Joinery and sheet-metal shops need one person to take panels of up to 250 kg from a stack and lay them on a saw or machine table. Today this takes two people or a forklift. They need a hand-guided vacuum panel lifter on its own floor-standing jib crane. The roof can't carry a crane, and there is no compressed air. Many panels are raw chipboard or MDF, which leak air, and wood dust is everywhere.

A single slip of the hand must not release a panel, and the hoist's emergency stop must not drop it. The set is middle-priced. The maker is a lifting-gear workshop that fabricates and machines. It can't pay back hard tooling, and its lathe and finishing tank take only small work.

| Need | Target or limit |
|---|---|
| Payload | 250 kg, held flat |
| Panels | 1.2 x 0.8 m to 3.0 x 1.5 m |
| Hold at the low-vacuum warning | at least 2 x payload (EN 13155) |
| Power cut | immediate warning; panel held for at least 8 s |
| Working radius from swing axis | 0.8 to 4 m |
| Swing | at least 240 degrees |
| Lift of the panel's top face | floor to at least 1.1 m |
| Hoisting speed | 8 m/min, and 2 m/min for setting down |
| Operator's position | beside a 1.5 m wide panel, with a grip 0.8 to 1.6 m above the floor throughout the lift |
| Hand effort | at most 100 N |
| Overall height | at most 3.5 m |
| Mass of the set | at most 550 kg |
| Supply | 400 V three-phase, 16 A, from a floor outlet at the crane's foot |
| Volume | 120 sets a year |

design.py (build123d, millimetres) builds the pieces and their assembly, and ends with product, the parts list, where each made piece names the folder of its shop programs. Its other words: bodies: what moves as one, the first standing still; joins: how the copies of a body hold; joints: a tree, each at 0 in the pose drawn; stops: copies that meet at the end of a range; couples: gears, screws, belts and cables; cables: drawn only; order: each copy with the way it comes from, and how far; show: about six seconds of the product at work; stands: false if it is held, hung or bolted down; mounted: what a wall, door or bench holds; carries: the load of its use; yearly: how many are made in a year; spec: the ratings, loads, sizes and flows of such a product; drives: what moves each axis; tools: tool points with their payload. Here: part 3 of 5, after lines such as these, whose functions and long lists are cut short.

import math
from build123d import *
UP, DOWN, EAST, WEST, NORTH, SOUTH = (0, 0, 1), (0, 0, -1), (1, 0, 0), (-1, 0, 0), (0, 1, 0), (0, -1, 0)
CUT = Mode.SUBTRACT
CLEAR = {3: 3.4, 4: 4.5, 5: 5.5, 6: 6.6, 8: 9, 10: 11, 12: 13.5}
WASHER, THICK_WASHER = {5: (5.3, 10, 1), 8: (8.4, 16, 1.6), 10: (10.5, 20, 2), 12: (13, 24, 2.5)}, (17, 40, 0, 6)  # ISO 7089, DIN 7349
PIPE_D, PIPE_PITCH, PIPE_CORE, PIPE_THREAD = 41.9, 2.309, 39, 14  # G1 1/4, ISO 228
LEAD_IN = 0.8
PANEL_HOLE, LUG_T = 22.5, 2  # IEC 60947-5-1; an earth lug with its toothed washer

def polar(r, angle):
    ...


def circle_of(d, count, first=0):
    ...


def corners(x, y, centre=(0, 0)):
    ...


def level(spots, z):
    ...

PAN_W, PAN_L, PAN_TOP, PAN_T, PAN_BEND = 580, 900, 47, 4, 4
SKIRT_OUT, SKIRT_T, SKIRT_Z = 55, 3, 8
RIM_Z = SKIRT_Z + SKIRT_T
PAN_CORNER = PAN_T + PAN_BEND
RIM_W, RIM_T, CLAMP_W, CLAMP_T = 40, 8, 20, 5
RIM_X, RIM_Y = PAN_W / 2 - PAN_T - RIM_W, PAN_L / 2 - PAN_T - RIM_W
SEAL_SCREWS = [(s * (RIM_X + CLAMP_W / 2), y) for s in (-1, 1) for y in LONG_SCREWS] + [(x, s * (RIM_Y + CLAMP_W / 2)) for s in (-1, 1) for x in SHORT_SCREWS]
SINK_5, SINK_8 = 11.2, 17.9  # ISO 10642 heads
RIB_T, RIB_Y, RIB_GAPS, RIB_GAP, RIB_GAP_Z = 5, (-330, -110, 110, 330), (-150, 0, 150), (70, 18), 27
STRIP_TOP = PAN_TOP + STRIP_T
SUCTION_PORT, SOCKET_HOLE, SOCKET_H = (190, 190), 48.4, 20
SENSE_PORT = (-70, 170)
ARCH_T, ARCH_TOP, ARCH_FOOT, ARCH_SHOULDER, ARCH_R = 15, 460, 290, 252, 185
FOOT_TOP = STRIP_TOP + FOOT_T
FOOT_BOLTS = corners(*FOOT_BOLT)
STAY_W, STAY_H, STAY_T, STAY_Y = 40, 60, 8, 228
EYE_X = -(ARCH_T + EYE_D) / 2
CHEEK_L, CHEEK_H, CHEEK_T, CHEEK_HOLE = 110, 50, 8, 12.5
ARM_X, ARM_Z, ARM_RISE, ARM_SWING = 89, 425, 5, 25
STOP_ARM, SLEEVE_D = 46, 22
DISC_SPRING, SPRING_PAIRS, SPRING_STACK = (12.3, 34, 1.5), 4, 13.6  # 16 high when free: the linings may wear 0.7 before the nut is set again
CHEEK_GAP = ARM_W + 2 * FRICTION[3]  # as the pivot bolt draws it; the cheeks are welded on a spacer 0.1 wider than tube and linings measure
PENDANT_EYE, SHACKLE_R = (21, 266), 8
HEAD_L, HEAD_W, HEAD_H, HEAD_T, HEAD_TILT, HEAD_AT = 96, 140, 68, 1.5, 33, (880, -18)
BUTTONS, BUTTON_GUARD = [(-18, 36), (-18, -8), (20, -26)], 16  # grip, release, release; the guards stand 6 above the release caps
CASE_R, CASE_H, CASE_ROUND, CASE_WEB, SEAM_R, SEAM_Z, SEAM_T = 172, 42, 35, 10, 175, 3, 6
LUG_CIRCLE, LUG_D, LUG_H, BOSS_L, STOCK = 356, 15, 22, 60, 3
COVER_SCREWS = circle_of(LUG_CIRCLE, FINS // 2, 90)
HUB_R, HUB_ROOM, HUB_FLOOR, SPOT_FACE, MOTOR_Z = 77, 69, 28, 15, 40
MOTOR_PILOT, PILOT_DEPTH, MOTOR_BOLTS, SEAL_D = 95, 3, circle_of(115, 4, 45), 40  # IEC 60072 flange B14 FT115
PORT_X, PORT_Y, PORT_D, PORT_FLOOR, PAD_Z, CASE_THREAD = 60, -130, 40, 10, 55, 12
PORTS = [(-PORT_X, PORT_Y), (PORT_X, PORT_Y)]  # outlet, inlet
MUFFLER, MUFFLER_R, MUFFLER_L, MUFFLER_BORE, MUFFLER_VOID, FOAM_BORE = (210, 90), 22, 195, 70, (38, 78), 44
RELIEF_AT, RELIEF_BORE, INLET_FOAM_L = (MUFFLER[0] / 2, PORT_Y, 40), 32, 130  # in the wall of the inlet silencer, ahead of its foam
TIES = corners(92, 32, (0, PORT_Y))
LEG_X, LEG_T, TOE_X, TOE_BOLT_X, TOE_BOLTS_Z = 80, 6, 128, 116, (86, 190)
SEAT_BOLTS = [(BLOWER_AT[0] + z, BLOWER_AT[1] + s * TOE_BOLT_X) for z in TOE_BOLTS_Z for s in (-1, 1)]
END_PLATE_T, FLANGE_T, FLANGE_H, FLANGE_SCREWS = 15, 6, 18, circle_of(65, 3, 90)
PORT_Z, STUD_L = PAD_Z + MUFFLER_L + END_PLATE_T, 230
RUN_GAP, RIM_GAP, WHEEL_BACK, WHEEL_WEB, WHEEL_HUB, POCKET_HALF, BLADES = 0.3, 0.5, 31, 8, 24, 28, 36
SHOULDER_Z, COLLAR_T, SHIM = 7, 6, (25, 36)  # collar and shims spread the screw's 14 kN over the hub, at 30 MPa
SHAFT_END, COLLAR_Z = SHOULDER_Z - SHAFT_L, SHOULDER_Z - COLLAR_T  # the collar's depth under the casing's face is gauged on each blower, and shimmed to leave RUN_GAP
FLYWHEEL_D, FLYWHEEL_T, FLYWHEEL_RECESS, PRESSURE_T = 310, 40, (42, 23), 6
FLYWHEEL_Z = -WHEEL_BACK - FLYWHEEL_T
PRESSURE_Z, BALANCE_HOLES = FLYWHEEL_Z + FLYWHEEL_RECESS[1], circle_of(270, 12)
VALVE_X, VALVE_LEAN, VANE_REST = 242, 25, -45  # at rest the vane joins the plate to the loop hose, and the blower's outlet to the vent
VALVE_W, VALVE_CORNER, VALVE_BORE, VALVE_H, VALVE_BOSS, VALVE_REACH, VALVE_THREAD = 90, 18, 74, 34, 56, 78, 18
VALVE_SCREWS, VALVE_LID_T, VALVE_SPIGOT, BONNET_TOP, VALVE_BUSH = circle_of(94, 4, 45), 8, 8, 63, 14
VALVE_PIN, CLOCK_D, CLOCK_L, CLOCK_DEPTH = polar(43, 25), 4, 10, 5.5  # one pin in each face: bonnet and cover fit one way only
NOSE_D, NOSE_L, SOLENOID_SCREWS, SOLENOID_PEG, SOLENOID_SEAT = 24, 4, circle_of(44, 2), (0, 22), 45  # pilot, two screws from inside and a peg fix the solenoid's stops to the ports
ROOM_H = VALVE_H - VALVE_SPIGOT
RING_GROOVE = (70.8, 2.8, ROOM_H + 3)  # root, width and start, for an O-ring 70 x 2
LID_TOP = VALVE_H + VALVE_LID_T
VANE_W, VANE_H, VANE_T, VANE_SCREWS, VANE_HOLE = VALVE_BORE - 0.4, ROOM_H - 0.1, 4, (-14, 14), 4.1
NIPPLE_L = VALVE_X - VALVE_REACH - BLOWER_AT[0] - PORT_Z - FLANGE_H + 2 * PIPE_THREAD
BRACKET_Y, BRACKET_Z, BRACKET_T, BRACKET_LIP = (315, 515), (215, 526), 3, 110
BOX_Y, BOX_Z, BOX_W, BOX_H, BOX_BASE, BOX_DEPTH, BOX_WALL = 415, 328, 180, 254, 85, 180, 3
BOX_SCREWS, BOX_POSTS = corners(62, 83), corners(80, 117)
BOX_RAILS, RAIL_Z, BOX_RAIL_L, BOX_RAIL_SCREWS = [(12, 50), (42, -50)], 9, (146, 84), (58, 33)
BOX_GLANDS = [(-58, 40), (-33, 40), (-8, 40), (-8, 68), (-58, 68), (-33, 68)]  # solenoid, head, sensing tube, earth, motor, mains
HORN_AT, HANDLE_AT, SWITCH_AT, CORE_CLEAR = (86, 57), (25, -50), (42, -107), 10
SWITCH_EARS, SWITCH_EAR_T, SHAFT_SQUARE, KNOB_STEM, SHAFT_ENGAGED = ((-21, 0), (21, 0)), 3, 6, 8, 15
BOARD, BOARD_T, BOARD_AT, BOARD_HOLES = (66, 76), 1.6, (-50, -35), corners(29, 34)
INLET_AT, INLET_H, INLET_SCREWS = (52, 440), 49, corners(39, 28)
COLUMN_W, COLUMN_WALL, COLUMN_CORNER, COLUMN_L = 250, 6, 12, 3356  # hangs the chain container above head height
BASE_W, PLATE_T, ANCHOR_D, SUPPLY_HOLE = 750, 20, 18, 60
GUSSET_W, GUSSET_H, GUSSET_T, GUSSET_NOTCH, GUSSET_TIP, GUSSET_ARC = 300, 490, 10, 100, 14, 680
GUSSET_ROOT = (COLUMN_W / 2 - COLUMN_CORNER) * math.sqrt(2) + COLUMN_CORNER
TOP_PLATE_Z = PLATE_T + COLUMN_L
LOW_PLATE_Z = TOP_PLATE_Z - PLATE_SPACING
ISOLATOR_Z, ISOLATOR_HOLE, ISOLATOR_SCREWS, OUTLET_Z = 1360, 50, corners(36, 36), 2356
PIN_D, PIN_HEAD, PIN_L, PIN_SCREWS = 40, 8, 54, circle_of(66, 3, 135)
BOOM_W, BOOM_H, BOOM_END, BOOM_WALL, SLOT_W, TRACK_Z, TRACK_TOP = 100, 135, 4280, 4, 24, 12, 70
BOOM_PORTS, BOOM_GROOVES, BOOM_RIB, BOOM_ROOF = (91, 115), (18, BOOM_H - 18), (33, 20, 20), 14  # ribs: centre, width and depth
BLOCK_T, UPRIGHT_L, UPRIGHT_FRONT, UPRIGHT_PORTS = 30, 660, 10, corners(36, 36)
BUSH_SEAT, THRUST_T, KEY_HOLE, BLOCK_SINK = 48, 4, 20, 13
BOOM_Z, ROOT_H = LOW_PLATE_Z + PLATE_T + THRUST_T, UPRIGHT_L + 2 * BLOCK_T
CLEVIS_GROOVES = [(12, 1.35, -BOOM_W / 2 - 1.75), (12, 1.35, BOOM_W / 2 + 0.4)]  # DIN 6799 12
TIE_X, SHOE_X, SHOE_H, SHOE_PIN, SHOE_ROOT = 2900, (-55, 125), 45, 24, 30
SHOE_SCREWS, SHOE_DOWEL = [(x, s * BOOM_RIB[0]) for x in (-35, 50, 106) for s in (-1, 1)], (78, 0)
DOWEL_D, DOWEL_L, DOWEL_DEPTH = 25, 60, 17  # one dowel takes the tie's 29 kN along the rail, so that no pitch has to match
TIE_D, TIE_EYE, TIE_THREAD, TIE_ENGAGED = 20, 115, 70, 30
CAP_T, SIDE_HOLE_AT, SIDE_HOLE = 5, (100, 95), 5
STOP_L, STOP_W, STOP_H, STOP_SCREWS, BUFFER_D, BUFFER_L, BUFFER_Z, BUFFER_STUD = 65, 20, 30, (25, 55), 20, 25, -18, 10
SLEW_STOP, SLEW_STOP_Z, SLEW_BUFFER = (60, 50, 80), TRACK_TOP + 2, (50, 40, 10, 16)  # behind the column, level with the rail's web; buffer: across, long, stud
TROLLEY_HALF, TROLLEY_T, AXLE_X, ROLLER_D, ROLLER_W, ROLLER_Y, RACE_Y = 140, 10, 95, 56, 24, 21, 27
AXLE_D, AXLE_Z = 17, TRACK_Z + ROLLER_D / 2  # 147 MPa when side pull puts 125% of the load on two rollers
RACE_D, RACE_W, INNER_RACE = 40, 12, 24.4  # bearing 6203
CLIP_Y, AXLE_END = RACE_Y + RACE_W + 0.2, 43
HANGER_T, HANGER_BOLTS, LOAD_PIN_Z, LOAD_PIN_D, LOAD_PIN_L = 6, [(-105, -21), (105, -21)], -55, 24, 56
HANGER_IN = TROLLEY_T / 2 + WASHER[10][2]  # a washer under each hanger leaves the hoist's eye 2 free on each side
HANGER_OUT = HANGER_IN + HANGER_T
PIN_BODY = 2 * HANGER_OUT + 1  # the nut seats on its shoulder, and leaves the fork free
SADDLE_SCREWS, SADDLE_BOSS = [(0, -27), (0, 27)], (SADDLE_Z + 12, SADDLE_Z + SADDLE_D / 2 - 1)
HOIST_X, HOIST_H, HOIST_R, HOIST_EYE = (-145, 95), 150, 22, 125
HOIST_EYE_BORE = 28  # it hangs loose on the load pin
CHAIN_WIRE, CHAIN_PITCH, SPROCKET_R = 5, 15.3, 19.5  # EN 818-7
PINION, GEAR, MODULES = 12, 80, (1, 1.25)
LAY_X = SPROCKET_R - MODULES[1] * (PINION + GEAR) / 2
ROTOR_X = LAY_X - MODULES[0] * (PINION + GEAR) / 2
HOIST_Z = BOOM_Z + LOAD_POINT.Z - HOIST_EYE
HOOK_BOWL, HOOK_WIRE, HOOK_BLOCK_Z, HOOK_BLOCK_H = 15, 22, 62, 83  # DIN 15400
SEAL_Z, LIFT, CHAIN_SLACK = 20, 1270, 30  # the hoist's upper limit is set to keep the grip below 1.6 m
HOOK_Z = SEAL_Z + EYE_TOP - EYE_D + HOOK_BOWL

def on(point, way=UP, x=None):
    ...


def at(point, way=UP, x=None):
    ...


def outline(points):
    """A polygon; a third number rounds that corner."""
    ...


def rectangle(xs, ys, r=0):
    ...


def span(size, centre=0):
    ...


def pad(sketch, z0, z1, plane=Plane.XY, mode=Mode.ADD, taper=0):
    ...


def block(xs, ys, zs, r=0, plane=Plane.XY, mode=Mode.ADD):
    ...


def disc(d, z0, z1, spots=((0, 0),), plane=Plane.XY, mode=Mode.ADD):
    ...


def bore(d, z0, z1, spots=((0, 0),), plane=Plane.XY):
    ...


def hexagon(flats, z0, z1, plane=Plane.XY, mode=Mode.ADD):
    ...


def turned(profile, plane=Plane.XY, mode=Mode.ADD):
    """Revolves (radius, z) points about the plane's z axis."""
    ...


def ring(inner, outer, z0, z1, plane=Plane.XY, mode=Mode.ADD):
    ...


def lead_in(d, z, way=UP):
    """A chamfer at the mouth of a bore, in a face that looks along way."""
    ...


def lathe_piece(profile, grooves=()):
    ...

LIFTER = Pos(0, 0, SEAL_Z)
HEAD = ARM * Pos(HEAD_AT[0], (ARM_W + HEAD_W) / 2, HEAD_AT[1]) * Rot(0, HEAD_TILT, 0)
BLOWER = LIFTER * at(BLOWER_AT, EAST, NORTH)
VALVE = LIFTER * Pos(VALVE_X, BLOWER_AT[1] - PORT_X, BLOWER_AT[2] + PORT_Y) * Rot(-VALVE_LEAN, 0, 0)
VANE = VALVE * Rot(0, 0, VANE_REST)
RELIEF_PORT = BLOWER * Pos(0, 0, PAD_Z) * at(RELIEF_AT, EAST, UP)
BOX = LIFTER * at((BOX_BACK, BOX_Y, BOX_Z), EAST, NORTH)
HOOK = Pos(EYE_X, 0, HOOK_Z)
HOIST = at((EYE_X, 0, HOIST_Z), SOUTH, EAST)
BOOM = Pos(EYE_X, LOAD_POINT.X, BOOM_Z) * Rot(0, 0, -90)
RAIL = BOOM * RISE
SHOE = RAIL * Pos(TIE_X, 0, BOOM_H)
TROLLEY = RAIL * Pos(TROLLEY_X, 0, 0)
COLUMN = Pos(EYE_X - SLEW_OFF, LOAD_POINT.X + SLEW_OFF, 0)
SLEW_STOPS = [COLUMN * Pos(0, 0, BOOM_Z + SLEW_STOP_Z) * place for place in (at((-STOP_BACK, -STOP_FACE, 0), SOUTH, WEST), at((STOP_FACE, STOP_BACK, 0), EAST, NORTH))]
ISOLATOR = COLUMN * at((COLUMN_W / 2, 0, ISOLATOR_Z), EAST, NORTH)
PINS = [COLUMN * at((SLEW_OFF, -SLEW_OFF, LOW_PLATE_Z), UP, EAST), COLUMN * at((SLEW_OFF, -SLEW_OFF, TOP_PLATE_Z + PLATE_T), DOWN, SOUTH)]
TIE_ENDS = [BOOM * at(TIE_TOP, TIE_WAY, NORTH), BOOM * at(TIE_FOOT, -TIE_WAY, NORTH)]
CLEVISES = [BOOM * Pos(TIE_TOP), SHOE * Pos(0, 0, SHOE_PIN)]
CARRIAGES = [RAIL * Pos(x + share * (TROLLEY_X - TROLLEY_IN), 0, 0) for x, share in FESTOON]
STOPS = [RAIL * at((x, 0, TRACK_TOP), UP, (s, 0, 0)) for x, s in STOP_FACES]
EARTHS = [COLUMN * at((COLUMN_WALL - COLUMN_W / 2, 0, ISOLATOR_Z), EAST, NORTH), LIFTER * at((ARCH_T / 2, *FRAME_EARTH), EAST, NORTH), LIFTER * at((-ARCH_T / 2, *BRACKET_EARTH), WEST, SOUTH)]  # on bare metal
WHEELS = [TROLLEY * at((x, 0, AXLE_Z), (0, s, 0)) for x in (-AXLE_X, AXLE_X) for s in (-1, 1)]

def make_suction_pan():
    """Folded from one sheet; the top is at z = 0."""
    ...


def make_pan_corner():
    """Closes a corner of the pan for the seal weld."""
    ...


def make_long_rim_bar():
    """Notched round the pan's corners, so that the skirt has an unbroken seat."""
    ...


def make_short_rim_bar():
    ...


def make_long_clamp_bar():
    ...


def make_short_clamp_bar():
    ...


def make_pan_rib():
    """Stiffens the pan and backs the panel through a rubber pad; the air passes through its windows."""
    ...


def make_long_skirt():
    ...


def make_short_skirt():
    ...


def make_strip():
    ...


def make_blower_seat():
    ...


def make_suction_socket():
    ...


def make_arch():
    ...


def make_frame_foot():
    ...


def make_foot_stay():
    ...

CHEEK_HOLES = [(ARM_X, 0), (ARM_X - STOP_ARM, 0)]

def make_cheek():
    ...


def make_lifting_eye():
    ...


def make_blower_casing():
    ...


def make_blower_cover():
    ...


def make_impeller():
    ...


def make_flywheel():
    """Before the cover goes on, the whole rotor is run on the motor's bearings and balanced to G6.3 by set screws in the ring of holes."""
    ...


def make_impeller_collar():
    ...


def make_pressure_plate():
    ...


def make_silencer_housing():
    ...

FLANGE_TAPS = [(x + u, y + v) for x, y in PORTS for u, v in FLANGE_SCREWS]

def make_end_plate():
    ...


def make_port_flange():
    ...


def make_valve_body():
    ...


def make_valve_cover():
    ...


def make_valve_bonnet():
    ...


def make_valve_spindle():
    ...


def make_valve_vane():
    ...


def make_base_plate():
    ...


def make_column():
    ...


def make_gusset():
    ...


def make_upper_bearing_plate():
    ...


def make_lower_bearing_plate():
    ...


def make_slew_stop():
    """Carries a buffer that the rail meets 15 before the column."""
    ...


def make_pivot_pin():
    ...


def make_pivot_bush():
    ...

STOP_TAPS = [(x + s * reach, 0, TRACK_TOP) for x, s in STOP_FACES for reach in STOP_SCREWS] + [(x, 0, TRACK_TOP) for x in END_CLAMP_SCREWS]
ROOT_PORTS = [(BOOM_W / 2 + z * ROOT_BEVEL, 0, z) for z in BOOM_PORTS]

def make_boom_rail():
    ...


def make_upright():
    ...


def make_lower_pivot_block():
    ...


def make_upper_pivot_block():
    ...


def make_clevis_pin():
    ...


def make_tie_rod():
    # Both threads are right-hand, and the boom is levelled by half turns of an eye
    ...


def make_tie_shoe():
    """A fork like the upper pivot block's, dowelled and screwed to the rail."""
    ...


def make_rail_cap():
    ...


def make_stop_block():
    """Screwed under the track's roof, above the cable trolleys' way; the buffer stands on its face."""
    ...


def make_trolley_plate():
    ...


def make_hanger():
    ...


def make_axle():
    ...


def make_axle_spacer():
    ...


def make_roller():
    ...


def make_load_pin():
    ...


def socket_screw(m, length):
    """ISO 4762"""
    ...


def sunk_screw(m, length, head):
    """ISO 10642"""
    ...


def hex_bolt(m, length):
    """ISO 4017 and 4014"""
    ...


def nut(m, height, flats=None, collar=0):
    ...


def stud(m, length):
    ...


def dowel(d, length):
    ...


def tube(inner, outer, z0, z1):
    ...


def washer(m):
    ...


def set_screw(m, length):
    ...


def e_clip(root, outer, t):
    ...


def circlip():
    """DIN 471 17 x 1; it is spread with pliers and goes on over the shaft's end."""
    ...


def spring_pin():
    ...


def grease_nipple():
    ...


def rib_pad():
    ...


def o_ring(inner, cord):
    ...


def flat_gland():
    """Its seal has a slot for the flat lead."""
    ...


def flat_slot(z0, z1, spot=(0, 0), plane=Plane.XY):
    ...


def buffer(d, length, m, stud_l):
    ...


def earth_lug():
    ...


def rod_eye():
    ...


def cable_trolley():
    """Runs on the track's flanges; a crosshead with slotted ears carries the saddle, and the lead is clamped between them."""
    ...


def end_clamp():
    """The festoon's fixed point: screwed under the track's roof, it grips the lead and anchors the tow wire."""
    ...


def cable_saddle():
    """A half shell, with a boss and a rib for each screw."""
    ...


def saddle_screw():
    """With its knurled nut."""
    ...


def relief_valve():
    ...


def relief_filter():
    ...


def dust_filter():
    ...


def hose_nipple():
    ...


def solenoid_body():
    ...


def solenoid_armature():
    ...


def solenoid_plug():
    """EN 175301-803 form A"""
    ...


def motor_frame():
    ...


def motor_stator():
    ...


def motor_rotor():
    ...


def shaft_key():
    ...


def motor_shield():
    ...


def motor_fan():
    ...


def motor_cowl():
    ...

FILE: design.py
def pendant_cap():
    with BuildPart() as cap:
        turned([(5.5, 222), (24, 222), (23, 256, 5), (14, 258), (14, 276), (16, 276), (16, 284), (11, 286), (8, 312), (5.5, 312)])
        bore(4, 232, 258, circle_of(49, 12, 15))
        block((12, PENDANT_EYE[0] + 5), (250, PENDANT_EYE[1] + 5), span(4), 3, Plane.XZ)
        bore(4, *span(4), [PENDANT_EYE], Plane.XZ)
    return cap.part


def pendant_shackle():
    with BuildPart() as shackle:
        with Locations(on((PENDANT_EYE[0], 0, PENDANT_EYE[1] + SHACKLE_R + 0.3), EAST)):
            Torus(SHACKLE_R, 1.4)
    return shackle.part


# ---- Control box: x across, y up, z out from its back
RAIL_FIXINGS = [(x + s * reach, y) for (x, y), reach in zip(BOX_RAILS, BOX_RAIL_SCREWS) for s in (-1, 1)]
SWITCH_FIXINGS = [(SWITCH_AT[0] + u, SWITCH_AT[1] + v) for u, v in SWITCH_EARS]
BOARD_FIXINGS = [(BOARD_AT[0] + u, BOARD_AT[1] + v) for u, v in BOARD_HOLES]


def box_shell(z0, z1, room):
    block(span(BOX_W), span(BOX_H), (z0, z1), 8)
    block(span(BOX_W - 2 * BOX_WALL), span(BOX_H - 2 * BOX_WALL), room, 5, mode=CUT)
    disc(17, z0, z1, BOX_POSTS)


def box_base():
    with BuildPart() as base:
        box_shell(0, BOX_BASE, (BOX_WALL, BOX_BASE))
        disc(9, BOX_WALL, RAIL_Z, RAIL_FIXINGS + SWITCH_FIXINGS)
        disc(7, BOX_WALL, RAIL_Z, BOARD_FIXINGS)
        bore(4, 1, RAIL_Z, RAIL_FIXINGS + SWITCH_FIXINGS)
        bore(3, 1, RAIL_Z, BOARD_FIXINGS)
        bore(4, BOX_BASE - 14, BOX_BASE, BOX_POSTS)
        for way, across, half, width in ((EAST, NORTH, BOX_W / 2, BOX_H), (WEST, NORTH, BOX_W / 2, BOX_H), (NORTH, EAST, BOX_H / 2, BOX_W)):
            wall = on(Vector(way) * half + (0, 0, BOX_BASE / 2 + 2), way, across)
            pad(rectangle(span(width - 30), span(BOX_BASE - 10), 3) - rectangle(span(width - 33), span(BOX_BASE - 13), 1.5), -0.6, 0, wall, CUT)  # marks the field for glands
        bore(CLEAR[5], 0, BOX_WALL, BOX_SCREWS)
        bore(16.3, BOX_H / 2 - BOX_WALL, BOX_H / 2, BOX_GLANDS, Plane.XZ)
        bore(PANEL_HOLE, -BOX_W / 2, BOX_WALL - BOX_W / 2, [HORN_AT], Plane.YZ)
    return base.part


def box_lid():
    with BuildPart() as lid:
        box_shell(BOX_BASE, BOX_DEPTH, (BOX_BASE, BOX_DEPTH - BOX_WALL))
        chamfer(lid.faces().sort_by(Axis.Z)[-1].outer_wire().edges(), 4)
        block(span(BOX_W - 50), span(BOX_H - 40), (BOX_DEPTH - 1, BOX_DEPTH), 6, mode=CUT)
        for spot in corners(BOX_W / 2, BOX_H / 2):
            block(span(12, spot[0]), span(12, spot[1]), (BOX_BASE + 22, BOX_BASE + 40), mode=CUT)  # for a sealing wire
        bore(CLEAR[4], BOX_BASE, BOX_DEPTH, BOX_POSTS)
        bore(9, BOX_BASE + 10, BOX_DEPTH, BOX_POSTS)
        bore(PANEL_HOLE, BOX_BASE, BOX_DEPTH, [HANDLE_AT])
    return lid.part


def din_rail(length, reach):
    """EN 60715, 35 x 7.5"""
    half = [(13.5, 0), (13.5, 6.5), (17.5, 6.5), (17.5, 7.5), (12.5, 7.5), (12.5, 1)]
    with BuildPart() as rail:
        pad(outline(half + [(-y, z) for y, z in half[::-1]]), *span(length), Plane.YZ)
        bore(CLEAR[4], 0, 1, [(-reach, 0), (reach, 0)])
    return rail.part


def rail_unit(width, height, depth, poles):
    """A device that snaps on the rail, with a row of terminals on each shoulder."""
    half = [(17.5, 7.5), (17.5, 6.5), (17, 6.5), (17.5, 4), (height / 2, 4), (height / 2, 0.7 * depth), (height / 4, 0.7 * depth), (height / 4, depth)]
    with BuildPart() as unit:
        pad(outline(half + [(-y, z) for y, z in half[::-1]]), *span(width), Plane.YZ)
        bore(4, 0.7 * depth - 4, depth, [(width * ((k + 0.5) / poles - 0.5), s * 0.38 * height) for k in range(poles) for s in (-1, 1)])
    return unit.part


def vacuum_switch():
    """Held by two screws through its ears; the hose nipple stands on top, between the terminals."""
    with BuildPart() as switch:
        turned([(0, 0), (15, 0), (15, 22), (13, 24), (13, 44), (2.5, 44), (2.5, 54), (0, 54)])
        block(span(52), span(12), (0, SWITCH_EAR_T), 5)
        bore(CLEAR[4], 0, SWITCH_EAR_T, SWITCH_EARS)
    return switch.part


def horn():
    return lathe_piece([(0, -28), (10, -28), (10, -10), (11, -10), (11, 0), (21, 0), (21, 7, 3), (13, 8), (13, 5), (6, 5), (6, 8), (0, 8)])


KNOB_SOCKET = [(6.05, 20), (6.05, 14), (9.2, 14), (9.2, 9.8), (0, 9.8)]


def switch_bezel(spigot):
    with BuildPart() as bezel:
        block(span(68), span(68), (0, 6), 8)
        turned([(0, -spigot), (11, -spigot), (11, 6), (32, 6), (31, 20), *KNOB_SOCKET])
        bore(2 * KNOB_SOCKET[0][0], -spigot, 20)
    return bezel.part


def switch_knob(stem=0):
    """With a stem, it takes the square door shaft in a socket with a funnel."""
    with BuildPart() as knob:
        turned([(0, 10), (9, 10), (9, 13.9), (6, 13.9), (6, 20.1), (31, 20.1), (31, 32, 2), (26, 32), (26, 24), (0, 24)])
        block(span(12), (-27, 27), (22, 42), 4)
        if stem:
            disc(12, -stem, 10)
            block(span(SHAFT_SQUARE + 0.1), span(SHAFT_SQUARE + 0.1), (-stem, SHAFT_ENGAGED + 2 - stem), mode=CUT)
            lead_in(9, -stem, DOWN)
    return knob.part


def switch_shaft():
    face = RAIL_Z + RAIL_UNITS["switch"][4]
    with BuildPart() as shaft:
        block(span(SHAFT_SQUARE), span(SHAFT_SQUARE), (face, BOX_DEPTH - 1 - KNOB_STEM + SHAFT_ENGAGED))
        chamfer(shaft.faces().sort_by(Axis.Z)[-1].edges(), 1)
        turned([(0, face - 14), (6, face - 14), (6, face - 10), (4.5, face - 10), (4.5, face), (0, face)])
    return shaft.part


def motor_switch():
    depth = RAIL_UNITS["switch"][4]
    with BuildPart() as switch:
        add(rail_unit(*RAIL_UNITS["switch"][2:]))
        turned([(0, depth - 14.1), (6.1, depth - 14.1), (6.1, depth - 9.9), (4.55, depth - 9.9), (4.55, depth), (0, depth)], mode=CUT)
    return switch.part


def isolator_body():
    with BuildPart() as body:
        block(span(96), span(96), (0, 6), 6)
        disc(ISOLATOR_HOLE - 2, -62, 0)
        bore(22, 0, 6)
        bore(CLEAR[4], 0, 6, ISOLATOR_SCREWS)
    return body.part


def isolator_bezel():
    return lathe_piece([(0, -4.5), (11, -4.5), (11, 0), (35, 0), (32, 20), *KNOB_SOCKET])


def power_inlet():
    """IEC 60309, 16 A, seven poles; its mouth looks along -y."""
    axis = on((0, 0, INLET_H), SOUTH)
    with BuildPart() as inlet:
        block(span(92), span(72), (0, 5), 6)
        block(span(54), (-30, 24), (5, INLET_H), 8)
        turned([(0, -42), (10, -42), (10, -32), (22, -32, 6), (26, -6), (33, -2), (33, 16), (37, 16), (37, 24), (32, 24), (32, 40), (0, 40)], axis)
        bore(56, 8, 40, plane=axis)
        bore(CLEAR[4], 0, 5, INLET_SCREWS)
    return inlet.part


def power_connector():
    with BuildPart() as connector:
        turned([(0, 8), (27, 8), (28, 10), (28, 40), (35, 40), (35, 92), (37, 92), (37, 100), (33, 104), (30, 135, 20), (21, 165), (0, 165)], on((0, 0, INLET_H), SOUTH))
        block(span(34), (-98, -66), (INLET_H + 28, INLET_H + 50), 5)
        block(span(22), (-100, -80), (INLET_H + 39, INLET_H + 46), mode=CUT)
        for angle in range(0, 360, 90):
            pad(outline([(20, 132), (31.5, 132), (24.5, 160), (20, 160)]), *span(6), Plane((on((0, 0, INLET_H), SOUTH, UP).location * Rot(0, 0, angle) * Rot(90, 0, 0))))
    return connector.part


def connector_nut():
    with BuildPart() as grip:
        turned([(5.5, 165), (21, 165), (20, 196, 4), (11, 200), (11, 212), (5.5, 212)], on((0, 0, INLET_H), SOUTH))
        bore(6, 172, 200, circle_of(44, 8), on((0, 0, INLET_H), SOUTH))
    return grip.part


# ---- Chain hoist: y up, z along its shafts
SHAFTS = [(ROTOR_X, 0), (LAY_X, 0)]
HOIST_SCREWS = corners((HOIST_X[1] - HOIST_X[0]) / 2 - 13, HOIST_H / 2 - 13, (sum(HOIST_X) / 2, 0))
HOIST_DUCT, HOIST_INLET, NEAR_COVER, FAR_COVER, NEAR_OUTLET, FAR_OUTLET = (72, 42), (0, -52), 75, 55, (10, 54), (56, 30)
RELIEF_LUG = (-30, -83, 50)  # for the pendant's strain-relief wire


def hoist_outline(inset=0):
    return rectangle((HOIST_X[0] + inset, HOIST_X[1] - inset), span(HOIST_H - 2 * inset), HOIST_R - inset)


def hoist_housing():
    with BuildPart() as housing:
        pad(hoist_outline(), -85, 57)
        pad(hoist_outline(6), 25, 57, mode=CUT)
        disc(16, 25, 57, HOIST_SCREWS)
        bore(106, -77, 17, SHAFTS[:1])
        block((-14, 54), (-HOIST_H, 34), (-16, 16), 12, mode=CUT)
        block((-24, 86), (-52, 56), (-85, -25), 12, mode=CUT)
        bore(26, 17, 25, SHAFTS)
        bore(26, -85, -77, SHAFTS[:1])
        bore(37, -25, 25, [(SPROCKET_R, 0)])
        bore(16, -85, 57, [HOIST_DUCT])
        disc(24, HOIST_X[1], HOIST_X[1] + 26, [HOIST_INLET], Plane.YZ)
        flat_slot(80, HOIST_X[1] + 26, HOIST_INLET, Plane.YZ)
        for y in range(-40, 41, 16):
            block((HOIST_X[0], HOIST_X[0] + 4), span(8, y), (-75, 15), mode=CUT)
        bore(5, -85, 57, HOIST_SCREWS)
        block(span(16, RELIEF_LUG[0]), (RELIEF_LUG[1] - 8, 6 - HOIST_H / 2), span(5, RELIEF_LUG[2]), 5)
        bore(5, *span(5, RELIEF_LUG[2]), [RELIEF_LUG[:2]])
    return housing.part


def hoist_eye():
    with BuildPart() as eye:
        pad(outline([(HOIST_H / 2, -52), (HOIST_EYE + 32, -28, 26), (HOIST_EYE + 32, 28, 26), (HOIST_H / 2, 52)]), *span(TROLLEY_T), Plane.YZ)
        chamfer(eye.edges().filter_by(Axis.X, reverse=True).filter_by(lambda edge: edge.center().Y > HOIST_H / 2 + 1), 2 * LEAD_IN)
        block((-22, 22), (HOIST_H / 2, HOIST_H / 2 + 12), (-55, 55))
        for x, z in corners(22, 40):
            hexagon(10, 0, 4, on((x, HOIST_H / 2 + 6, z), (x, 0, 0), UP))
        bore(HOIST_EYE_BORE, *span(TROLLEY_T), [(HOIST_EYE + (LOAD_PIN_D - HOIST_EYE_BORE) / 2, 0)], Plane.YZ)
    return eye.part


def hoist_gear_cover():
    with BuildPart() as cover:
        pad(hoist_outline(), 57, 65)
        bore(26, 57, 65, SHAFTS)
        bore(16, 57, 65, [HOIST_DUCT])
        bore(5, 57, 65, HOIST_SCREWS)
    return cover.part


def hoist_cover(depth, outlet, side):
    with BuildPart() as cover:
        pad(hoist_outline(), 0, depth - 3)
        fillet(cover.faces().sort_by(Axis.Z)[-1].edges(), 9)
        pad(hoist_outline(17), depth - 4, depth)
        pad(hoist_outline(4), 0, depth - 8, mode=CUT)
        disc(19, 0, depth - 12, HOIST_SCREWS)
        bore(5, 0, depth, HOIST_SCREWS)
        bore(14, depth - 22, depth, HOIST_SCREWS)
        for x in (HOIST_X[1] - HOIST_R - 4 - 9 * k for k in range(3)):
            block(span(4, x), span(3, side * HOIST_H / 2), (8, depth - 12), mode=CUT)
        disc(22, side * HOIST_H / 2, side * (HOIST_H / 2 + 22), [outlet], Plane.XZ)
        bore(10, 0, side * (HOIST_H / 2 + 22), [outlet], Plane.XZ)
    return cover.part

def hoist_plug():
    """A round plug with a screw ring, on the end of a lead."""
    with BuildPart() as plug:
        turned([(5, 0), (11, 0), (11, -10), (17, -10), (17, 14), (14, 16), (14, 44, 6), (10, 54), (10, 66), (5, 66)])
        bore(4, -10, 14, circle_of(35, 12))
    return plug.part


def teeth(module, count, shift, first=0):
    pitch = module * count / 2
    base, tip, root = pitch * math.cos(math.radians(20)), pitch + module * (1 + shift), pitch - module * (1.25 - shift)
    involute = lambda r: math.degrees(math.tan(a := math.acos(min(base / r, 1))) - a)
    half = lambda r: math.degrees((module * (math.pi / 2 + 2 * shift * math.tan(math.radians(20))) - 0.06) / (2 * pitch)) + involute(pitch) - involute(r)
    radii = (root, (root + tip) / 2, tip)
    edges = []
    for k in range(count):
        middle = first + 360 * k / count
        rise, fall = ([polar(r, middle + s * half(r)) for r in radii[::-s]] for s in (-1, 1))
        edges += [Edge.make_three_point_arc(*rise), Edge.make_line(rise[2], fall[0]), Edge.make_three_point_arc(*fall), Edge.make_line(fall[2], polar(root, middle + 360 / count - half(root)))]
    return Face(Wire(edges))


def pinion_shaft():
    with BuildPart() as shaft:
        disc(10, -87, 44)
        disc(10, 56, 74)
        pad(teeth(MODULES[0], PINION, 0.4), 44, 56)
    return shaft.part


def layshaft():
    with BuildPart() as shaft:
        disc(10, 17.5, 65)
        pad(teeth(MODULES[1], PINION, 0.4), 26, 45)
        pad(teeth(MODULES[0], GEAR, -0.4, 180 / GEAR), 45, 55)
    return shaft.part


def hoist_gear():
    with BuildPart() as gear:
        pad(teeth(MODULES[1], GEAR, -0.4, 180 / GEAR), 27, 43)
        ring(36, 82, 37, 43, mode=CUT)
        bore(20, 27, 43)
    return gear.part


def chain_wheel():
    """Four pockets take the lying links, the groove the standing ones."""
    with BuildPart() as wheel:
        disc(20, -34, 43)
        disc(50, -14, 14)
        ring(21, 52, -3, 3, mode=CUT)
        for angle in range(45, 360, 90):
            pad(rectangle(span(30), span(18), 7), 14, 30, Plane.YZ.rotated((0, 0, angle)), CUT)
    return wheel.part


def hoist_stator():
    return lathe_piece([(30, -62), (33, -62), (33, -74, 4), (48, -74, 4), (48, -62), (53, -62), (53, -12), (48, -12), (48, 0, 4), (33, 0, 4), (33, -12), (30, -12)])


def hoist_rotor():
    return lathe_piece([(5, -66), (29.6, -66), (29.6, -8), (10, -8), (10, 2), (25, 2), (25, 5), (5, 5)])


def slip_clutch():
    return lathe_piece([(5, 5), (25, 5), (25, 10), (20, 10), (9, 14), (9, 16), (5, 16)])


def brake_magnet():
    """Coil, springs and armature, on three studs."""
    with BuildPart() as magnet:
        turned([(12, 71.3), (44, 71.3), (44, 76), (42, 76), (42, 77), (44, 77), (44, 102), (12, 102)])
        disc(6, 65, 106, circle_of(80, 3, 60))
    return magnet.part


def hoist_device(xs, ys, zs):
    with BuildPart() as device:
        block(xs, ys, zs, 2)
        bore(4, zs[1] - 4, zs[1], [(x, y) for x in range(xs[0] + 6, xs[1] - 3, 9) for y in (ys[0] + 5, ys[1] - 5)])
    return device.part


def limit_switch():
    with BuildPart() as switch:
        block((-10, 50), (-30, 24), (-70, -25), 6)
        bore(38, -27, -25, [(SPROCKET_R, 0)])
        bore(20.2, -35, -25, [(SPROCKET_R, 0)])
    return switch.part


def chain_container():
    with BuildPart() as container:
        block((28, 158), (-325, -100), (-75, 75))
        fillet(container.edges().filter_by(lambda e: e.center().Y < -101), 24)
        block((30, 156), (-72, 72), (100, 305), 22, Plane.XZ, CUT)
        for s in (-1, 1):
            pad(outline([(54, -102), (136, -102), (80, -HOIST_H / 2), (60, -HOIST_H / 2)]), s * 72, s * 75)
        block((60, 80), (-HOIST_H / 2 - 5, -HOIST_H / 2), (-75, 75))
    return container.part


# ---- Hook and chain
CHAIN_LINKS, SLACK_LINKS, LINK_L = 117, 18, CHAIN_PITCH + 2 * CHAIN_WIRE
FALL_LINKS = 2 + math.ceil((LIFT + LINK_L) / CHAIN_PITCH)
FALL_TOP, FALL_FOOT = (Pos(EYE_X, 0, HOIST_Z - z) for z in (CHAIN_PITCH + LINK_L / 2, FALL_LINKS * CHAIN_PITCH - LINK_L / 2))
CHAIN_SOCKET = HOOK_Z + HOOK_BLOCK_Z + HOOK_BLOCK_H - (HOIST_Z - CHAIN_LINKS * CHAIN_PITCH - LINK_L / 2)


def hook():
    r = HOOK_BOWL + HOOK_WIRE / 2
    with BuildPart() as forging:
        with BuildLine(Plane.XZ) as path:
            ThreePointArc(polar(r, 15), (0, -r), polar(r, 120))
            JernArc(polar(r, 120), polar(1, 30), r, 60)
        with BuildSketch(on(path.wire() @ 0, path.wire() % 0)):
            Circle(HOOK_WIRE / 2)
        sweep(path=path.wire())
        neck = HOOK_BLOCK_Z - 1
        turned([(0, 43), (13, 43), (13, neck), (7.5, neck), (7.5, neck + 20), (14, neck + 20), (14, neck + 32), (0, neck + 32)])
    return forging.part


def hook_latch():
    with BuildPart() as latch:
        pad(outline([(13, 56), (13.8, 56), (13.8, 44), (17, 5), (16.2, 5), (13, 44)]), -5, 5, Plane.XZ)
    return latch.part


def hook_block():
    with BuildPart() as housing:
        turned([(7.55, 0), (24, 0, 5), (26, 45), (16, HOOK_BLOCK_H, 5), (0, HOOK_BLOCK_H), (0, 33), (14.5, 33), (14.5, 10), (7.55, 10)])
        block((-3, 3), (-9, 9), (HOOK_BLOCK_H - CHAIN_SOCKET, HOOK_BLOCK_H), mode=CUT)
        block((-9, 9), (-3, 3), (HOOK_BLOCK_H - 3, HOOK_BLOCK_H), mode=CUT)
        disc(6, -4, 4, [(0, HOOK_BLOCK_H - CHAIN_SOCKET + CHAIN_WIRE + 3.1)], Plane.YZ)
    return housing.part


def hanging(x, first, last):
    return [Pos(x, 0, -k * CHAIN_PITCH) * Rot(0, 0, 90 * (k % 2)) for k in range(first, last + 1)]


def over_the_wheel():
    """Standing and lying links in turn, from the load's side to the container's."""
    lying = (CHAIN_PITCH + CHAIN_WIRE) / 2 + (CHAIN_PITCH - CHAIN_WIRE) / math.sqrt(2)
    return [Pos(SPROCKET_R, 0, 0) * Rot(0, 45 * k, 0) * Pos(-(lying if k % 2 else SPROCKET_R), 0, 0) * Rot(0, 0, 90 * (k % 2)) for k in (1, 2, 3)]


def chain(places):
    """Round links, each centred on its place and lying along z."""
    r = 6
    straight = CHAIN_PITCH + CHAIN_WIRE - 2 * r
    with BuildPart() as link:
        disc(CHAIN_WIRE, *span(straight), [(-r, 0), (r, 0)])
        for s in (-1, 1):
            with BuildSketch(on((r, 0, s * straight / 2))):
                Circle(CHAIN_WIRE / 2)
            revolve(axis=Axis((0, 0, s * straight / 2), (0, -s, 0)), revolution_arc=180)
    return Compound([place * link.part for place in places])


BY_THE_ARM = [x for x, z in CHEEK_HOLES]
CHEEK_OUT = CHEEK_GAP / 2 + CHEEK_T
ARM_BOLTS = [LIFTER * at((x, -CHEEK_OUT - WASHER[12][2], ARM_Z), SOUTH) for x in BY_THE_ARM]  # the stop bolt's lock nut is only run up, so that it adds no friction
NUT_SIDE = [(ARM_X, CHEEK_OUT + SPRING_STACK, ARM_Z), (ARM_X - STOP_ARM, CHEEK_OUT, ARM_Z)]
HOIST_PIN = TROLLEY * at((0, -HANGER_OUT, LOAD_PIN_Z), NORTH)
ROTOR, LAYSHAFT, SPROCKET = (HOIST * Pos(x, 0, 0) for x in (ROTOR_X, LAY_X, SPROCKET_R))
SOLENOID = VALVE * Pos(0, 0, BONNET_TOP)
PANEL_NUTS = [*(HEAD * at(p, DOWN, EAST) for p in level(BUTTONS, -HEAD_T)), BOX * at((BOX_WALL - BOX_W / 2, *HORN_AT), EAST, NORTH), BOX * at((*HANDLE_AT, BOX_DEPTH - BOX_WALL), DOWN, EAST)]
HOOK_BLOCK = HOOK * Pos(0, 0, HOOK_BLOCK_Z)
RAIL_UNITS = {  # place, rail, width, height, depth, terminals in a row
    "earth": (-56.5, 0, 6, 56, 50, 1), "supply": (-35, 0, 36, 80, 90, 3), "battery": (1.5, 0, 36, 80, 70, 2), "relay": (29, 0, 18, 76, 66, 3), "starter": (61, 0, 45, 110, 80, 5),
    "switch": (HANDLE_AT[0], 1, 45, 80, 85, 4), "terminals": (66, 1, 30, 56, 50, 6),
}


def unit_place(name):
    return BOX * Pos(RAIL_UNITS[name][0], BOX_RAILS[RAIL_UNITS[name][1]][1], RAIL_Z)


def unit(name):
    return unit_place(name) * rail_unit(*RAIL_UNITS[name][2:])


def spread(piece, places):
    return [place * piece for place in places]


if __name__ == "__main__":
    sides = (-1, 1)
    assembly = Compound(children=[
        COLUMN * make_base_plate(),  # Base plate-1
        COLUMN * make_column(),  # Column-1
        *spread(make_gusset(), [COLUMN * Rot(0, 0, a) * at((GUSSET_ROOT, GUSSET_T / 2, PLATE_T), SOUTH, EAST) for a in (45, 135, 225, 315)]),  # Gusset
        COLUMN * Pos(0, 0, LOW_PLATE_Z) * make_lower_bearing_plate(),  # Lower bearing plate-1
        COLUMN * Pos(0, 0, TOP_PLATE_Z) * make_upper_bearing_plate(),  # Upper bearing plate-1
        *spread(make_slew_stop(), SLEW_STOPS),  # Slew stop
        *spread(buffer(*SLEW_BUFFER), SLEW_STOPS),  # Slew buffer
        *spread(make_pivot_pin(), PINS),  # Pivot pin
        *spread(grease_nipple(), [pin * at((0, 0, -PIN_HEAD), DOWN) for pin in PINS]),  # Grease nipple
        *spread(socket_screw(8, 25), [pin * at(p, DOWN) for pin in PINS for p in level(PIN_SCREWS, -PIN_HEAD)]),  # Pin screw
        ISOLATOR * isolator_body(),  # Isolator-1
        ISOLATOR * Pos(0, 0, 6) * isolator_bezel(),  # Isolator collar-1
        ISOLATOR * Pos(0, 0, 6) * switch_knob(),  # Isolator knob-1
        *spread(socket_screw(4, 12), [ISOLATOR * at(p) for p in level(ISOLATOR_SCREWS, 6)]),  # Isolator screw
        COLUMN * at((COLUMN_W / 2, 0, OUTLET_Z), EAST, NORTH) * flat_gland(),  # Column gland-1
        *spread(earth_lug(), EARTHS),  # Earth lug
        *spread(socket_screw(6, 8), [place * Pos(0, 0, LUG_T) for place in EARTHS[:2]]),  # Earth screw
        EARTHS[2] * Pos(0, 0, LUG_T) * socket_screw(6, 16),  # Earth bolt-1
        EARTHS[2] * at((0, 0, -BRACKET_T), DOWN) * nut(6, 5.2, collar=1.8),  # Earth nut-1

        RAIL * make_boom_rail(),  # Boom rail-1
        BOOM * make_upright(),  # Upright-1
        BOOM * at((0, 0, BLOCK_T), DOWN, EAST) * make_lower_pivot_block(),  # Lower pivot block-1
        BOOM * Pos(0, 0, ROOT_H - BLOCK_T) * make_upper_pivot_block(),  # Upper pivot block-1
        *spread(make_pivot_bush(), [BOOM, BOOM * at((0, 0, ROOT_H), DOWN)]),  # Pivot bush
        *spread(socket_screw(12, 45), [BOOM * at(p, way) for z, way in ((BLOCK_SINK, DOWN), (ROOT_H - BLOCK_SINK, UP)) for p in level(UPRIGHT_PORTS, z)]),  # Block screw
        *spread(socket_screw(12, 35), [RAIL * at(p, WEST) * Pos(0, 0, UPRIGHT_FRONT + 0.03) for p in ROOT_PORTS]),  # Rail screw
        *spread(rod_eye(), TIE_ENDS),  # Rod eye
        TIE_ENDS[0] * Pos(0, 0, TIE_EYE - TIE_ENGAGED) * make_tie_rod(),  # Tie rod-1
        *spread(nut(20, 10), [end * Pos(0, 0, TIE_EYE) for end in TIE_ENDS]),  # Tie nut
        *spread(make_clevis_pin(), [clevis * at((0, 0, 0), NORTH) for clevis in CLEVISES]),  # Clevis pin
        *spread(e_clip(12, 23.4, 1.3), [clevis * at((0, s * (CLEVIS_GROOVES[1][2] + 0.02), 0), (0, s, 0), DOWN) for clevis in CLEVISES for s in sides]),  # Clevis clip
        SHOE * make_tie_shoe(),  # Tie shoe-1
        SHOE * Pos(*SHOE_DOWEL, -DOWEL_DEPTH) * dowel(DOWEL_D, DOWEL_L),  # Shoe dowel-1
        *spread(washer(10), [SHOE * at(p) for p in level(SHOE_SCREWS, SHOE_H)]),  # Shoe washer
        *spread(socket_screw(10, 65), [SHOE * at(p) for p in level(SHOE_SCREWS, SHOE_H + WASHER[10][2])]),  # Shoe screw
        RAIL * at((BOOM_END, 0, 0), EAST, NORTH) * make_rail_cap(),  # Rail cap-1
        *spread(hex_bolt(12, 25), [RAIL * at((BOOM_END + CAP_T, 0, z), EAST, NORTH) for z in BOOM_PORTS]),  # Cap bolt
        *spread(make_stop_block(), STOPS),  # Stop block
        *spread(buffer(BUFFER_D, BUFFER_L, 6, BUFFER_STUD), [stop * at((0, 0, BUFFER_Z), WEST) for stop in STOPS]),  # Buffer
        *spread(socket_screw(8, 45), [RAIL * at(p, DOWN) * Pos(0, 0, STOP_H) for p in STOP_TAPS]),  # Stop screw
        RAIL * end_clamp(),  # End clamp-1
        *spread(cable_trolley(), CARRIAGES),  # Cable trolley
        *spread(cable_saddle(), CARRIAGES),  # Cable saddle
        *spread(saddle_screw(), [c * Pos(*p) for c in CARRIAGES for p in SADDLE_SCREWS]),  # Saddle screw

        TROLLEY * at((0, TROLLEY_T / 2, 0), SOUTH, EAST) * make_trolley_plate(),  # Trolley plate-1
        *spread(make_axle(), WHEELS[::2]),  # Axle
        *spread(make_axle_spacer(), [w * Pos(0, 0, TROLLEY_T / 2) for w in WHEELS]),  # Axle spacer
        *spread(make_roller(), [w * Pos(0, 0, ROLLER_Y) for w in WHEELS]),  # Roller
        *spread(tube(AXLE_D, INNER_RACE, 0, RACE_W), [w * Pos(0, 0, RACE_Y) for w in WHEELS]),  # Roller inner ring
        *spread(tube(INNER_RACE + 0.6, RACE_D, 0, RACE_W), [w * Pos(0, 0, RACE_Y) for w in WHEELS]),  # Roller outer ring
        *spread(circlip(), [w * Pos(0, 0, CLIP_Y + 0.05) for w in WHEELS]),  # Axle clip
        *spread(make_hanger(), [TROLLEY * at((0, y, 0), SOUTH, EAST) for y in (-HANGER_IN, HANGER_OUT)]),  # Hanger
        *spread(washer(10), [TROLLEY * at((x, s * TROLLEY_T / 2, z), (0, s, 0)) for s in sides for x, z in HANGER_BOLTS]),  # Hanger washer
        *spread(hex_bolt(10, 40), [TROLLEY * at((x, -HANGER_OUT, z), SOUTH) for x, z in HANGER_BOLTS]),  # Hanger bolt
        *spread(nut(10, 8.4, collar=3), [TROLLEY * at((x, HANGER_OUT, z), NORTH) for x, z in HANGER_BOLTS]),  # Hanger nut
        HOIST_PIN * make_load_pin(),  # Load pin-1
        HOIST_PIN * Pos(0, 0, PIN_BODY) * tube(*THICK_WASHER),  # Load pin washer-1
        HOIST_PIN * Pos(0, 0, PIN_BODY + THICK_WASHER[3]) * nut(16, 14.8, collar=4.8),  # Lock nut M16-1

        HOIST * hoist_housing(),  # Hoist housing-1
        HOIST * hoist_eye(),  # Hoist eye-1
        HOIST * hoist_gear_cover(),  # Hoist gear cover-1
        HOIST * Pos(0, 0, 65) * hoist_cover(NEAR_COVER, NEAR_OUTLET, 1),  # Hoist control cover-1
        HOIST * at((0, 0, -85), DOWN, EAST) * hoist_cover(FAR_COVER, FAR_OUTLET, -1),  # Hoist motor cover-1
        *spread(socket_screw(5, 70), [HOIST * at(p, way) for z, way in ((43 + NEAR_COVER, UP), (-63 - FAR_COVER, DOWN)) for p in level(HOIST_SCREWS, z)]),  # Hoist cover screw
        *spread(hoist_plug(), [HOIST * at((x, -HOIST_H / 2 - 22, z), SOUTH) for x, z in ((NEAR_OUTLET[0], 65 + NEAR_OUTLET[1]), (FAR_OUTLET[0], -85 - FAR_OUTLET[1]))]),  # Hoist plug
        ROTOR * hoist_stator(),  # Hoist stator-1
        ROTOR * hoist_rotor(),  # Hoist rotor-1
        ROTOR * slip_clutch(),  # Slip clutch-1
        ROTOR * pinion_shaft(),  # Pinion shaft-1
        ROTOR * tube(10, 70, 65.1, 71.2),  # Brake disc-1
        ROTOR * brake_magnet(),  # Brake magnet-1
        LAYSHAFT * layshaft(),  # Layshaft-1
        SPROCKET * hoist_gear(),  # Output gear-1
        SPROCKET * chain_wheel(),  # Chain wheel-1
        *spread(tube(10.04, 26, 0, 8), [ROTOR * Pos(0, 0, -85)] + [shaft * Pos(0, 0, z) for shaft in (ROTOR, LAYSHAFT) for z in (17, 57)]),  # Gear bearing
        *spread(tube(20.04, 37, 0, 9), [SPROCKET * Pos(0, 0, z) for z in (-25, 16)]),  # Chain wheel bearing
        HOIST * limit_switch(),  # Hoist limit switch-1
        HOIST * at((0, 0, -25), DOWN, EAST) * hoist_device((-10, 30), (-52, -28), (0, 30)),  # Slack-chain switch-1
        HOIST * hoist_device((-30, 16), (8, 62), (65, 112)),  # Hoist transformer-1
        HOIST * hoist_device((22, 58), (12, 60), (65, 98)),  # Hoist terminals-1
        *spread(hoist_device((-30, 14), (-52, 0), (65, 108)), [HOIST, HOIST * Pos(48, 0, 0)]),  # Hoist contactor
        HOIST * chain_container(),  # Chain container-1
        Pos(EYE_X, 0, HOIST_Z) * chain(hanging(0, 0, 1) + over_the_wheel() + hanging(2 * SPROCKET_R, 0, SLACK_LINKS)),  # Slack chain-1
        Pos(EYE_X, 0, HOIST_Z) * chain(hanging(0, FALL_LINKS, CHAIN_LINKS)),  # Load chain-1
        HOOK_BLOCK * hook_block(),  # Hook block-1
        HOOK_BLOCK * tube(15.1, 28, 10, 19),  # Hook bearing-1
        HOOK * hook(),  # Hook-1
        HOOK * hook_latch(),  # Hook latch-1

        LIFTER * Pos(0, 0, PAN_TOP) * make_suction_pan(),  # Suction pan-1
        *spread(make_pan_corner(), [LIFTER * at(p) for p in level(corners((PAN_W - PAN_CORNER) / 2, (PAN_L - PAN_CORNER) / 2), RIM_Z)]),  # Pan corner
        *spread(make_pan_rib(), [LIFTER * at((0, y + RIB_T / 2, 0), SOUTH, EAST) for y in RIB_Y]),  # Pan rib
        *spread(make_long_rim_bar(), [LIFTER * Rot(0, 0, a) * Pos(0, RIM_X + RIM_W / 2, RIM_Z) for a in (90, 270)]),  # Long rim bar
        *spread(make_short_rim_bar(), [LIFTER * Rot(0, 0, a) * Pos(0, RIM_Y + RIM_W / 2, RIM_Z) for a in (0, 180)]),  # Short rim bar
        LIFTER * Pos(0, 0, PAN_TOP) * make_strip(),  # Strip-1
        LIFTER * Pos(0, 0, STRIP_TOP) * make_blower_seat(),  # Blower seat-1
        LIFTER * Pos(*SUCTION_PORT, PAN_TOP) * make_suction_socket(),  # Suction socket-1
        *spread(make_long_skirt(), [LIFTER * Rot(0, 0, a) * Pos(0, RIM_X, 0) for a in (90, 270)]),  # Long skirt
        *spread(make_short_skirt(), [LIFTER * Rot(0, 0, a) * Pos(0, RIM_Y, 0) for a in (0, 180)]),  # Short skirt
        *spread(rib_pad(), [LIFTER * Pos(0, y, 0) for y in RIB_Y]),  # Rib pad
        *spread(make_long_clamp_bar(), [LIFTER * at((s * (RIM_X + CLAMP_W / 2), 0, SKIRT_Z), DOWN, NORTH) for s in sides]),  # Long clamp bar
        *spread(make_short_clamp_bar(), [LIFTER * at((0, s * (RIM_Y + CLAMP_W / 2), SKIRT_Z), DOWN, EAST) for s in sides]),  # Short clamp bar
        *spread(sunk_screw(5, 16, SINK_5), [LIFTER * at(p, DOWN) for p in level(SEAL_SCREWS, SKIRT_Z - CLAMP_T)]),  # Seal screw
        LIFTER * Pos(*SUCTION_PORT, PAN_TOP - PAN_T) * dust_filter(),  # Dust filter-1
        LIFTER * Pos(*SENSE_PORT, PAN_TOP) * hose_nipple(),  # Sensing nipple-1

        LIFTER * at((-ARCH_T / 2, 0, 0), EAST, NORTH) * make_arch(),  # Arch-1
        *spread(make_frame_foot(), [LIFTER * Rot(0, 0, a) * Pos(0, 0, STRIP_TOP) for a in (0, 180)]),  # Frame foot
        *spread(make_foot_stay(), [LIFTER * at((s * ARCH_T / 2, y + s * STAY_T / 2, FOOT_TOP), (0, -s, 0), (s, 0, 0)) for y in (STAY_Y, -STAY_Y) for s in sides]),  # Foot stay
        *spread(make_cheek(), [LIFTER * at((0, y, ARM_Z), SOUTH, EAST) for y in (-CHEEK_GAP / 2, CHEEK_OUT)]),  # Cheek
        LIFTER * Pos(EYE_X, 0, 0) * make_lifting_eye(),  # Lifting eye-1
        *spread(washer(12), [LIFTER * at(p) for p in level(FOOT_BOLTS, FOOT_TOP)]),  # Foot washer
        *spread(hex_bolt(12, 25), [LIFTER * at(p) for p in level(FOOT_BOLTS, FOOT_TOP + WASHER[12][2])]),  # Foot bolt

        BLOWER * make_blower_casing(),  # Blower casing-1
        BLOWER * make_blower_cover(),  # Blower cover-1
        *spread(socket_screw(6, 70), [BLOWER * at(p, DOWN) for p in level(COVER_SCREWS, SEAM_Z - BOSS_L)]),  # Blower cover screw
        BLOWER * tube(28, SEAL_D, HUB_FLOOR + 1, HUB_FLOOR + 8),  # Shaft seal-1
        BLOWER * motor_frame(),  # Motor frame-1
        BLOWER * motor_stator(),  # Motor stator-1
        BLOWER * motor_rotor(),  # Motor rotor-1
        BLOWER * tube(30.04, 62, 42, 58),  # Motor front bearing-1
        BLOWER * tube(20.04, 47, 180, 194),  # Motor rear bearing-1
        BLOWER * motor_shield(),  # Motor end shield-1
        BLOWER * motor_fan(),  # Motor fan-1
        BLOWER * motor_cowl(),  # Motor cowl-1
        BLOWER * shaft_key(),  # Shaft key-1
        *spread(socket_screw(8, 25), [BLOWER * at(p, DOWN) for p in level(MOTOR_BOLTS, HUB_FLOOR)]),  # Motor screw
        BLOWER * Pos(0, 0, COLLAR_Z) * make_impeller_collar(),  # Impeller collar-1
        BLOWER * tube(*SHIM, -RUN_GAP, COLLAR_Z),  # Impeller shim-1
        BLOWER * make_impeller(),  # Impeller-1
        BLOWER * Pos(0, 0, FLYWHEEL_Z) * make_flywheel(),  # Flywheel-1
        *spread(set_screw(10, 16), [BLOWER * at(p, DOWN) for p in level(BALANCE_HOLES[1:4:2], FLYWHEEL_Z + 1)]),  # Balancing screw
        BLOWER * at((0, 0, PRESSURE_Z), DOWN) * make_pressure_plate(),  # Pressure plate-1
        BLOWER * at((0, 0, PRESSURE_Z - PRESSURE_T), DOWN) * sunk_screw(8, 25, SINK_8),  # Impeller screw-1
        BLOWER * Pos(0, 0, PAD_Z) * make_silencer_housing(),  # Silencer housing-1
        BLOWER * Pos(*PORTS[0], PAD_Z) * tube(FOAM_BORE, MUFFLER_BORE, 0, MUFFLER_L),  # Silencer foam-1
        BLOWER * Pos(*PORTS[1], PAD_Z + MUFFLER_L - INLET_FOAM_L) * tube(FOAM_BORE, MUFFLER_BORE - 0.04, 0, INLET_FOAM_L),  # Inlet foam-1
        RELIEF_PORT * relief_valve(),  # Relief valve-1
        RELIEF_PORT * relief_filter(),  # Relief filter-1
        BLOWER * Pos(0, 0, PAD_Z + MUFFLER_L) * make_end_plate(),  # End plate-1
        *spread(stud(6, STUD_L), [BLOWER * at(p) for p in level(TIES, PAD_Z - 11 + STUD_L)]),  # Silencer stud
        *spread(nut(6, 5.2), [BLOWER * at(p) for p in level(TIES, PORT_Z)]),  # Silencer nut
        *spread(make_port_flange(), [BLOWER * Pos(*p) for p in level(PORTS, PORT_Z)]),  # Port flange
        *spread(socket_screw(5, 16), [BLOWER * at(p) for p in level(FLANGE_TAPS, PORT_Z + FLANGE_T)]),  # Flange screw
        *spread(washer(8), [LIFTER * at(p) for p in level(SEAT_BOLTS, FOOT_TOP + LEG_T)]),  # Blower washer
        *spread(hex_bolt(8, 16), [LIFTER * at(p) for p in level(SEAT_BOLTS, FOOT_TOP + LEG_T + WASHER[8][2])]),  # Blower bolt

        BLOWER * Pos(*PORTS[0], PORT_Z + FLANGE_H - PIPE_THREAD) * tube(35, PIPE_D, 0, NIPPLE_L),  # Pipe nipple-1
        VALVE * make_valve_body(),  # Valve body-1
        VALVE * Rot(180, 0, 0) * make_valve_cover(),  # Valve cover-1
        VALVE * make_valve_bonnet(),  # Valve bonnet-1
        *spread(o_ring(70, 2), [VALVE * Pos(0, 0, s * (RING_GROOVE[2] + RING_GROOVE[1] / 2)) for s in sides]),  # Valve O-ring
        *spread(tube(12, VALVE_BUSH + 0.05, ROOM_H, VALVE_H), [VALVE * Rot(180, 0, 0), VALVE]),  # Valve bush
        *spread(socket_screw(5, 16), [VALVE * at(p, (0, 0, s)) for s in sides for p in level(VALVE_SCREWS, s * LID_TOP)]),  # Valve screw
        VANE * make_valve_spindle(),  # Valve spindle-1
        VANE * at((0, VANE_T / 2, 0), SOUTH, EAST) * make_valve_vane(),  # Valve vane-1
        *spread(socket_screw(4, 10), [VANE * at((0, VANE_T / 2, z), NORTH) for z in VANE_SCREWS]),  # Vane screw
        *spread(spring_pin(), [VALVE * at((*VALVE_PIN, s * (VALVE_H - CLOCK_DEPTH)), (0, 0, s)) for s in sides]),  # Valve pin
        *spread(socket_screw(5, 25), [VALVE * at(p, DOWN) for p in level(SOLENOID_SCREWS, SOLENOID_SEAT)]),  # Solenoid screw
        SOLENOID * solenoid_body(),  # Solenoid-1
        SOLENOID * Rot(0, 0, VANE_REST) * solenoid_armature(),  # Solenoid armature-1
        SOLENOID * solenoid_plug(),  # Solenoid plug-1
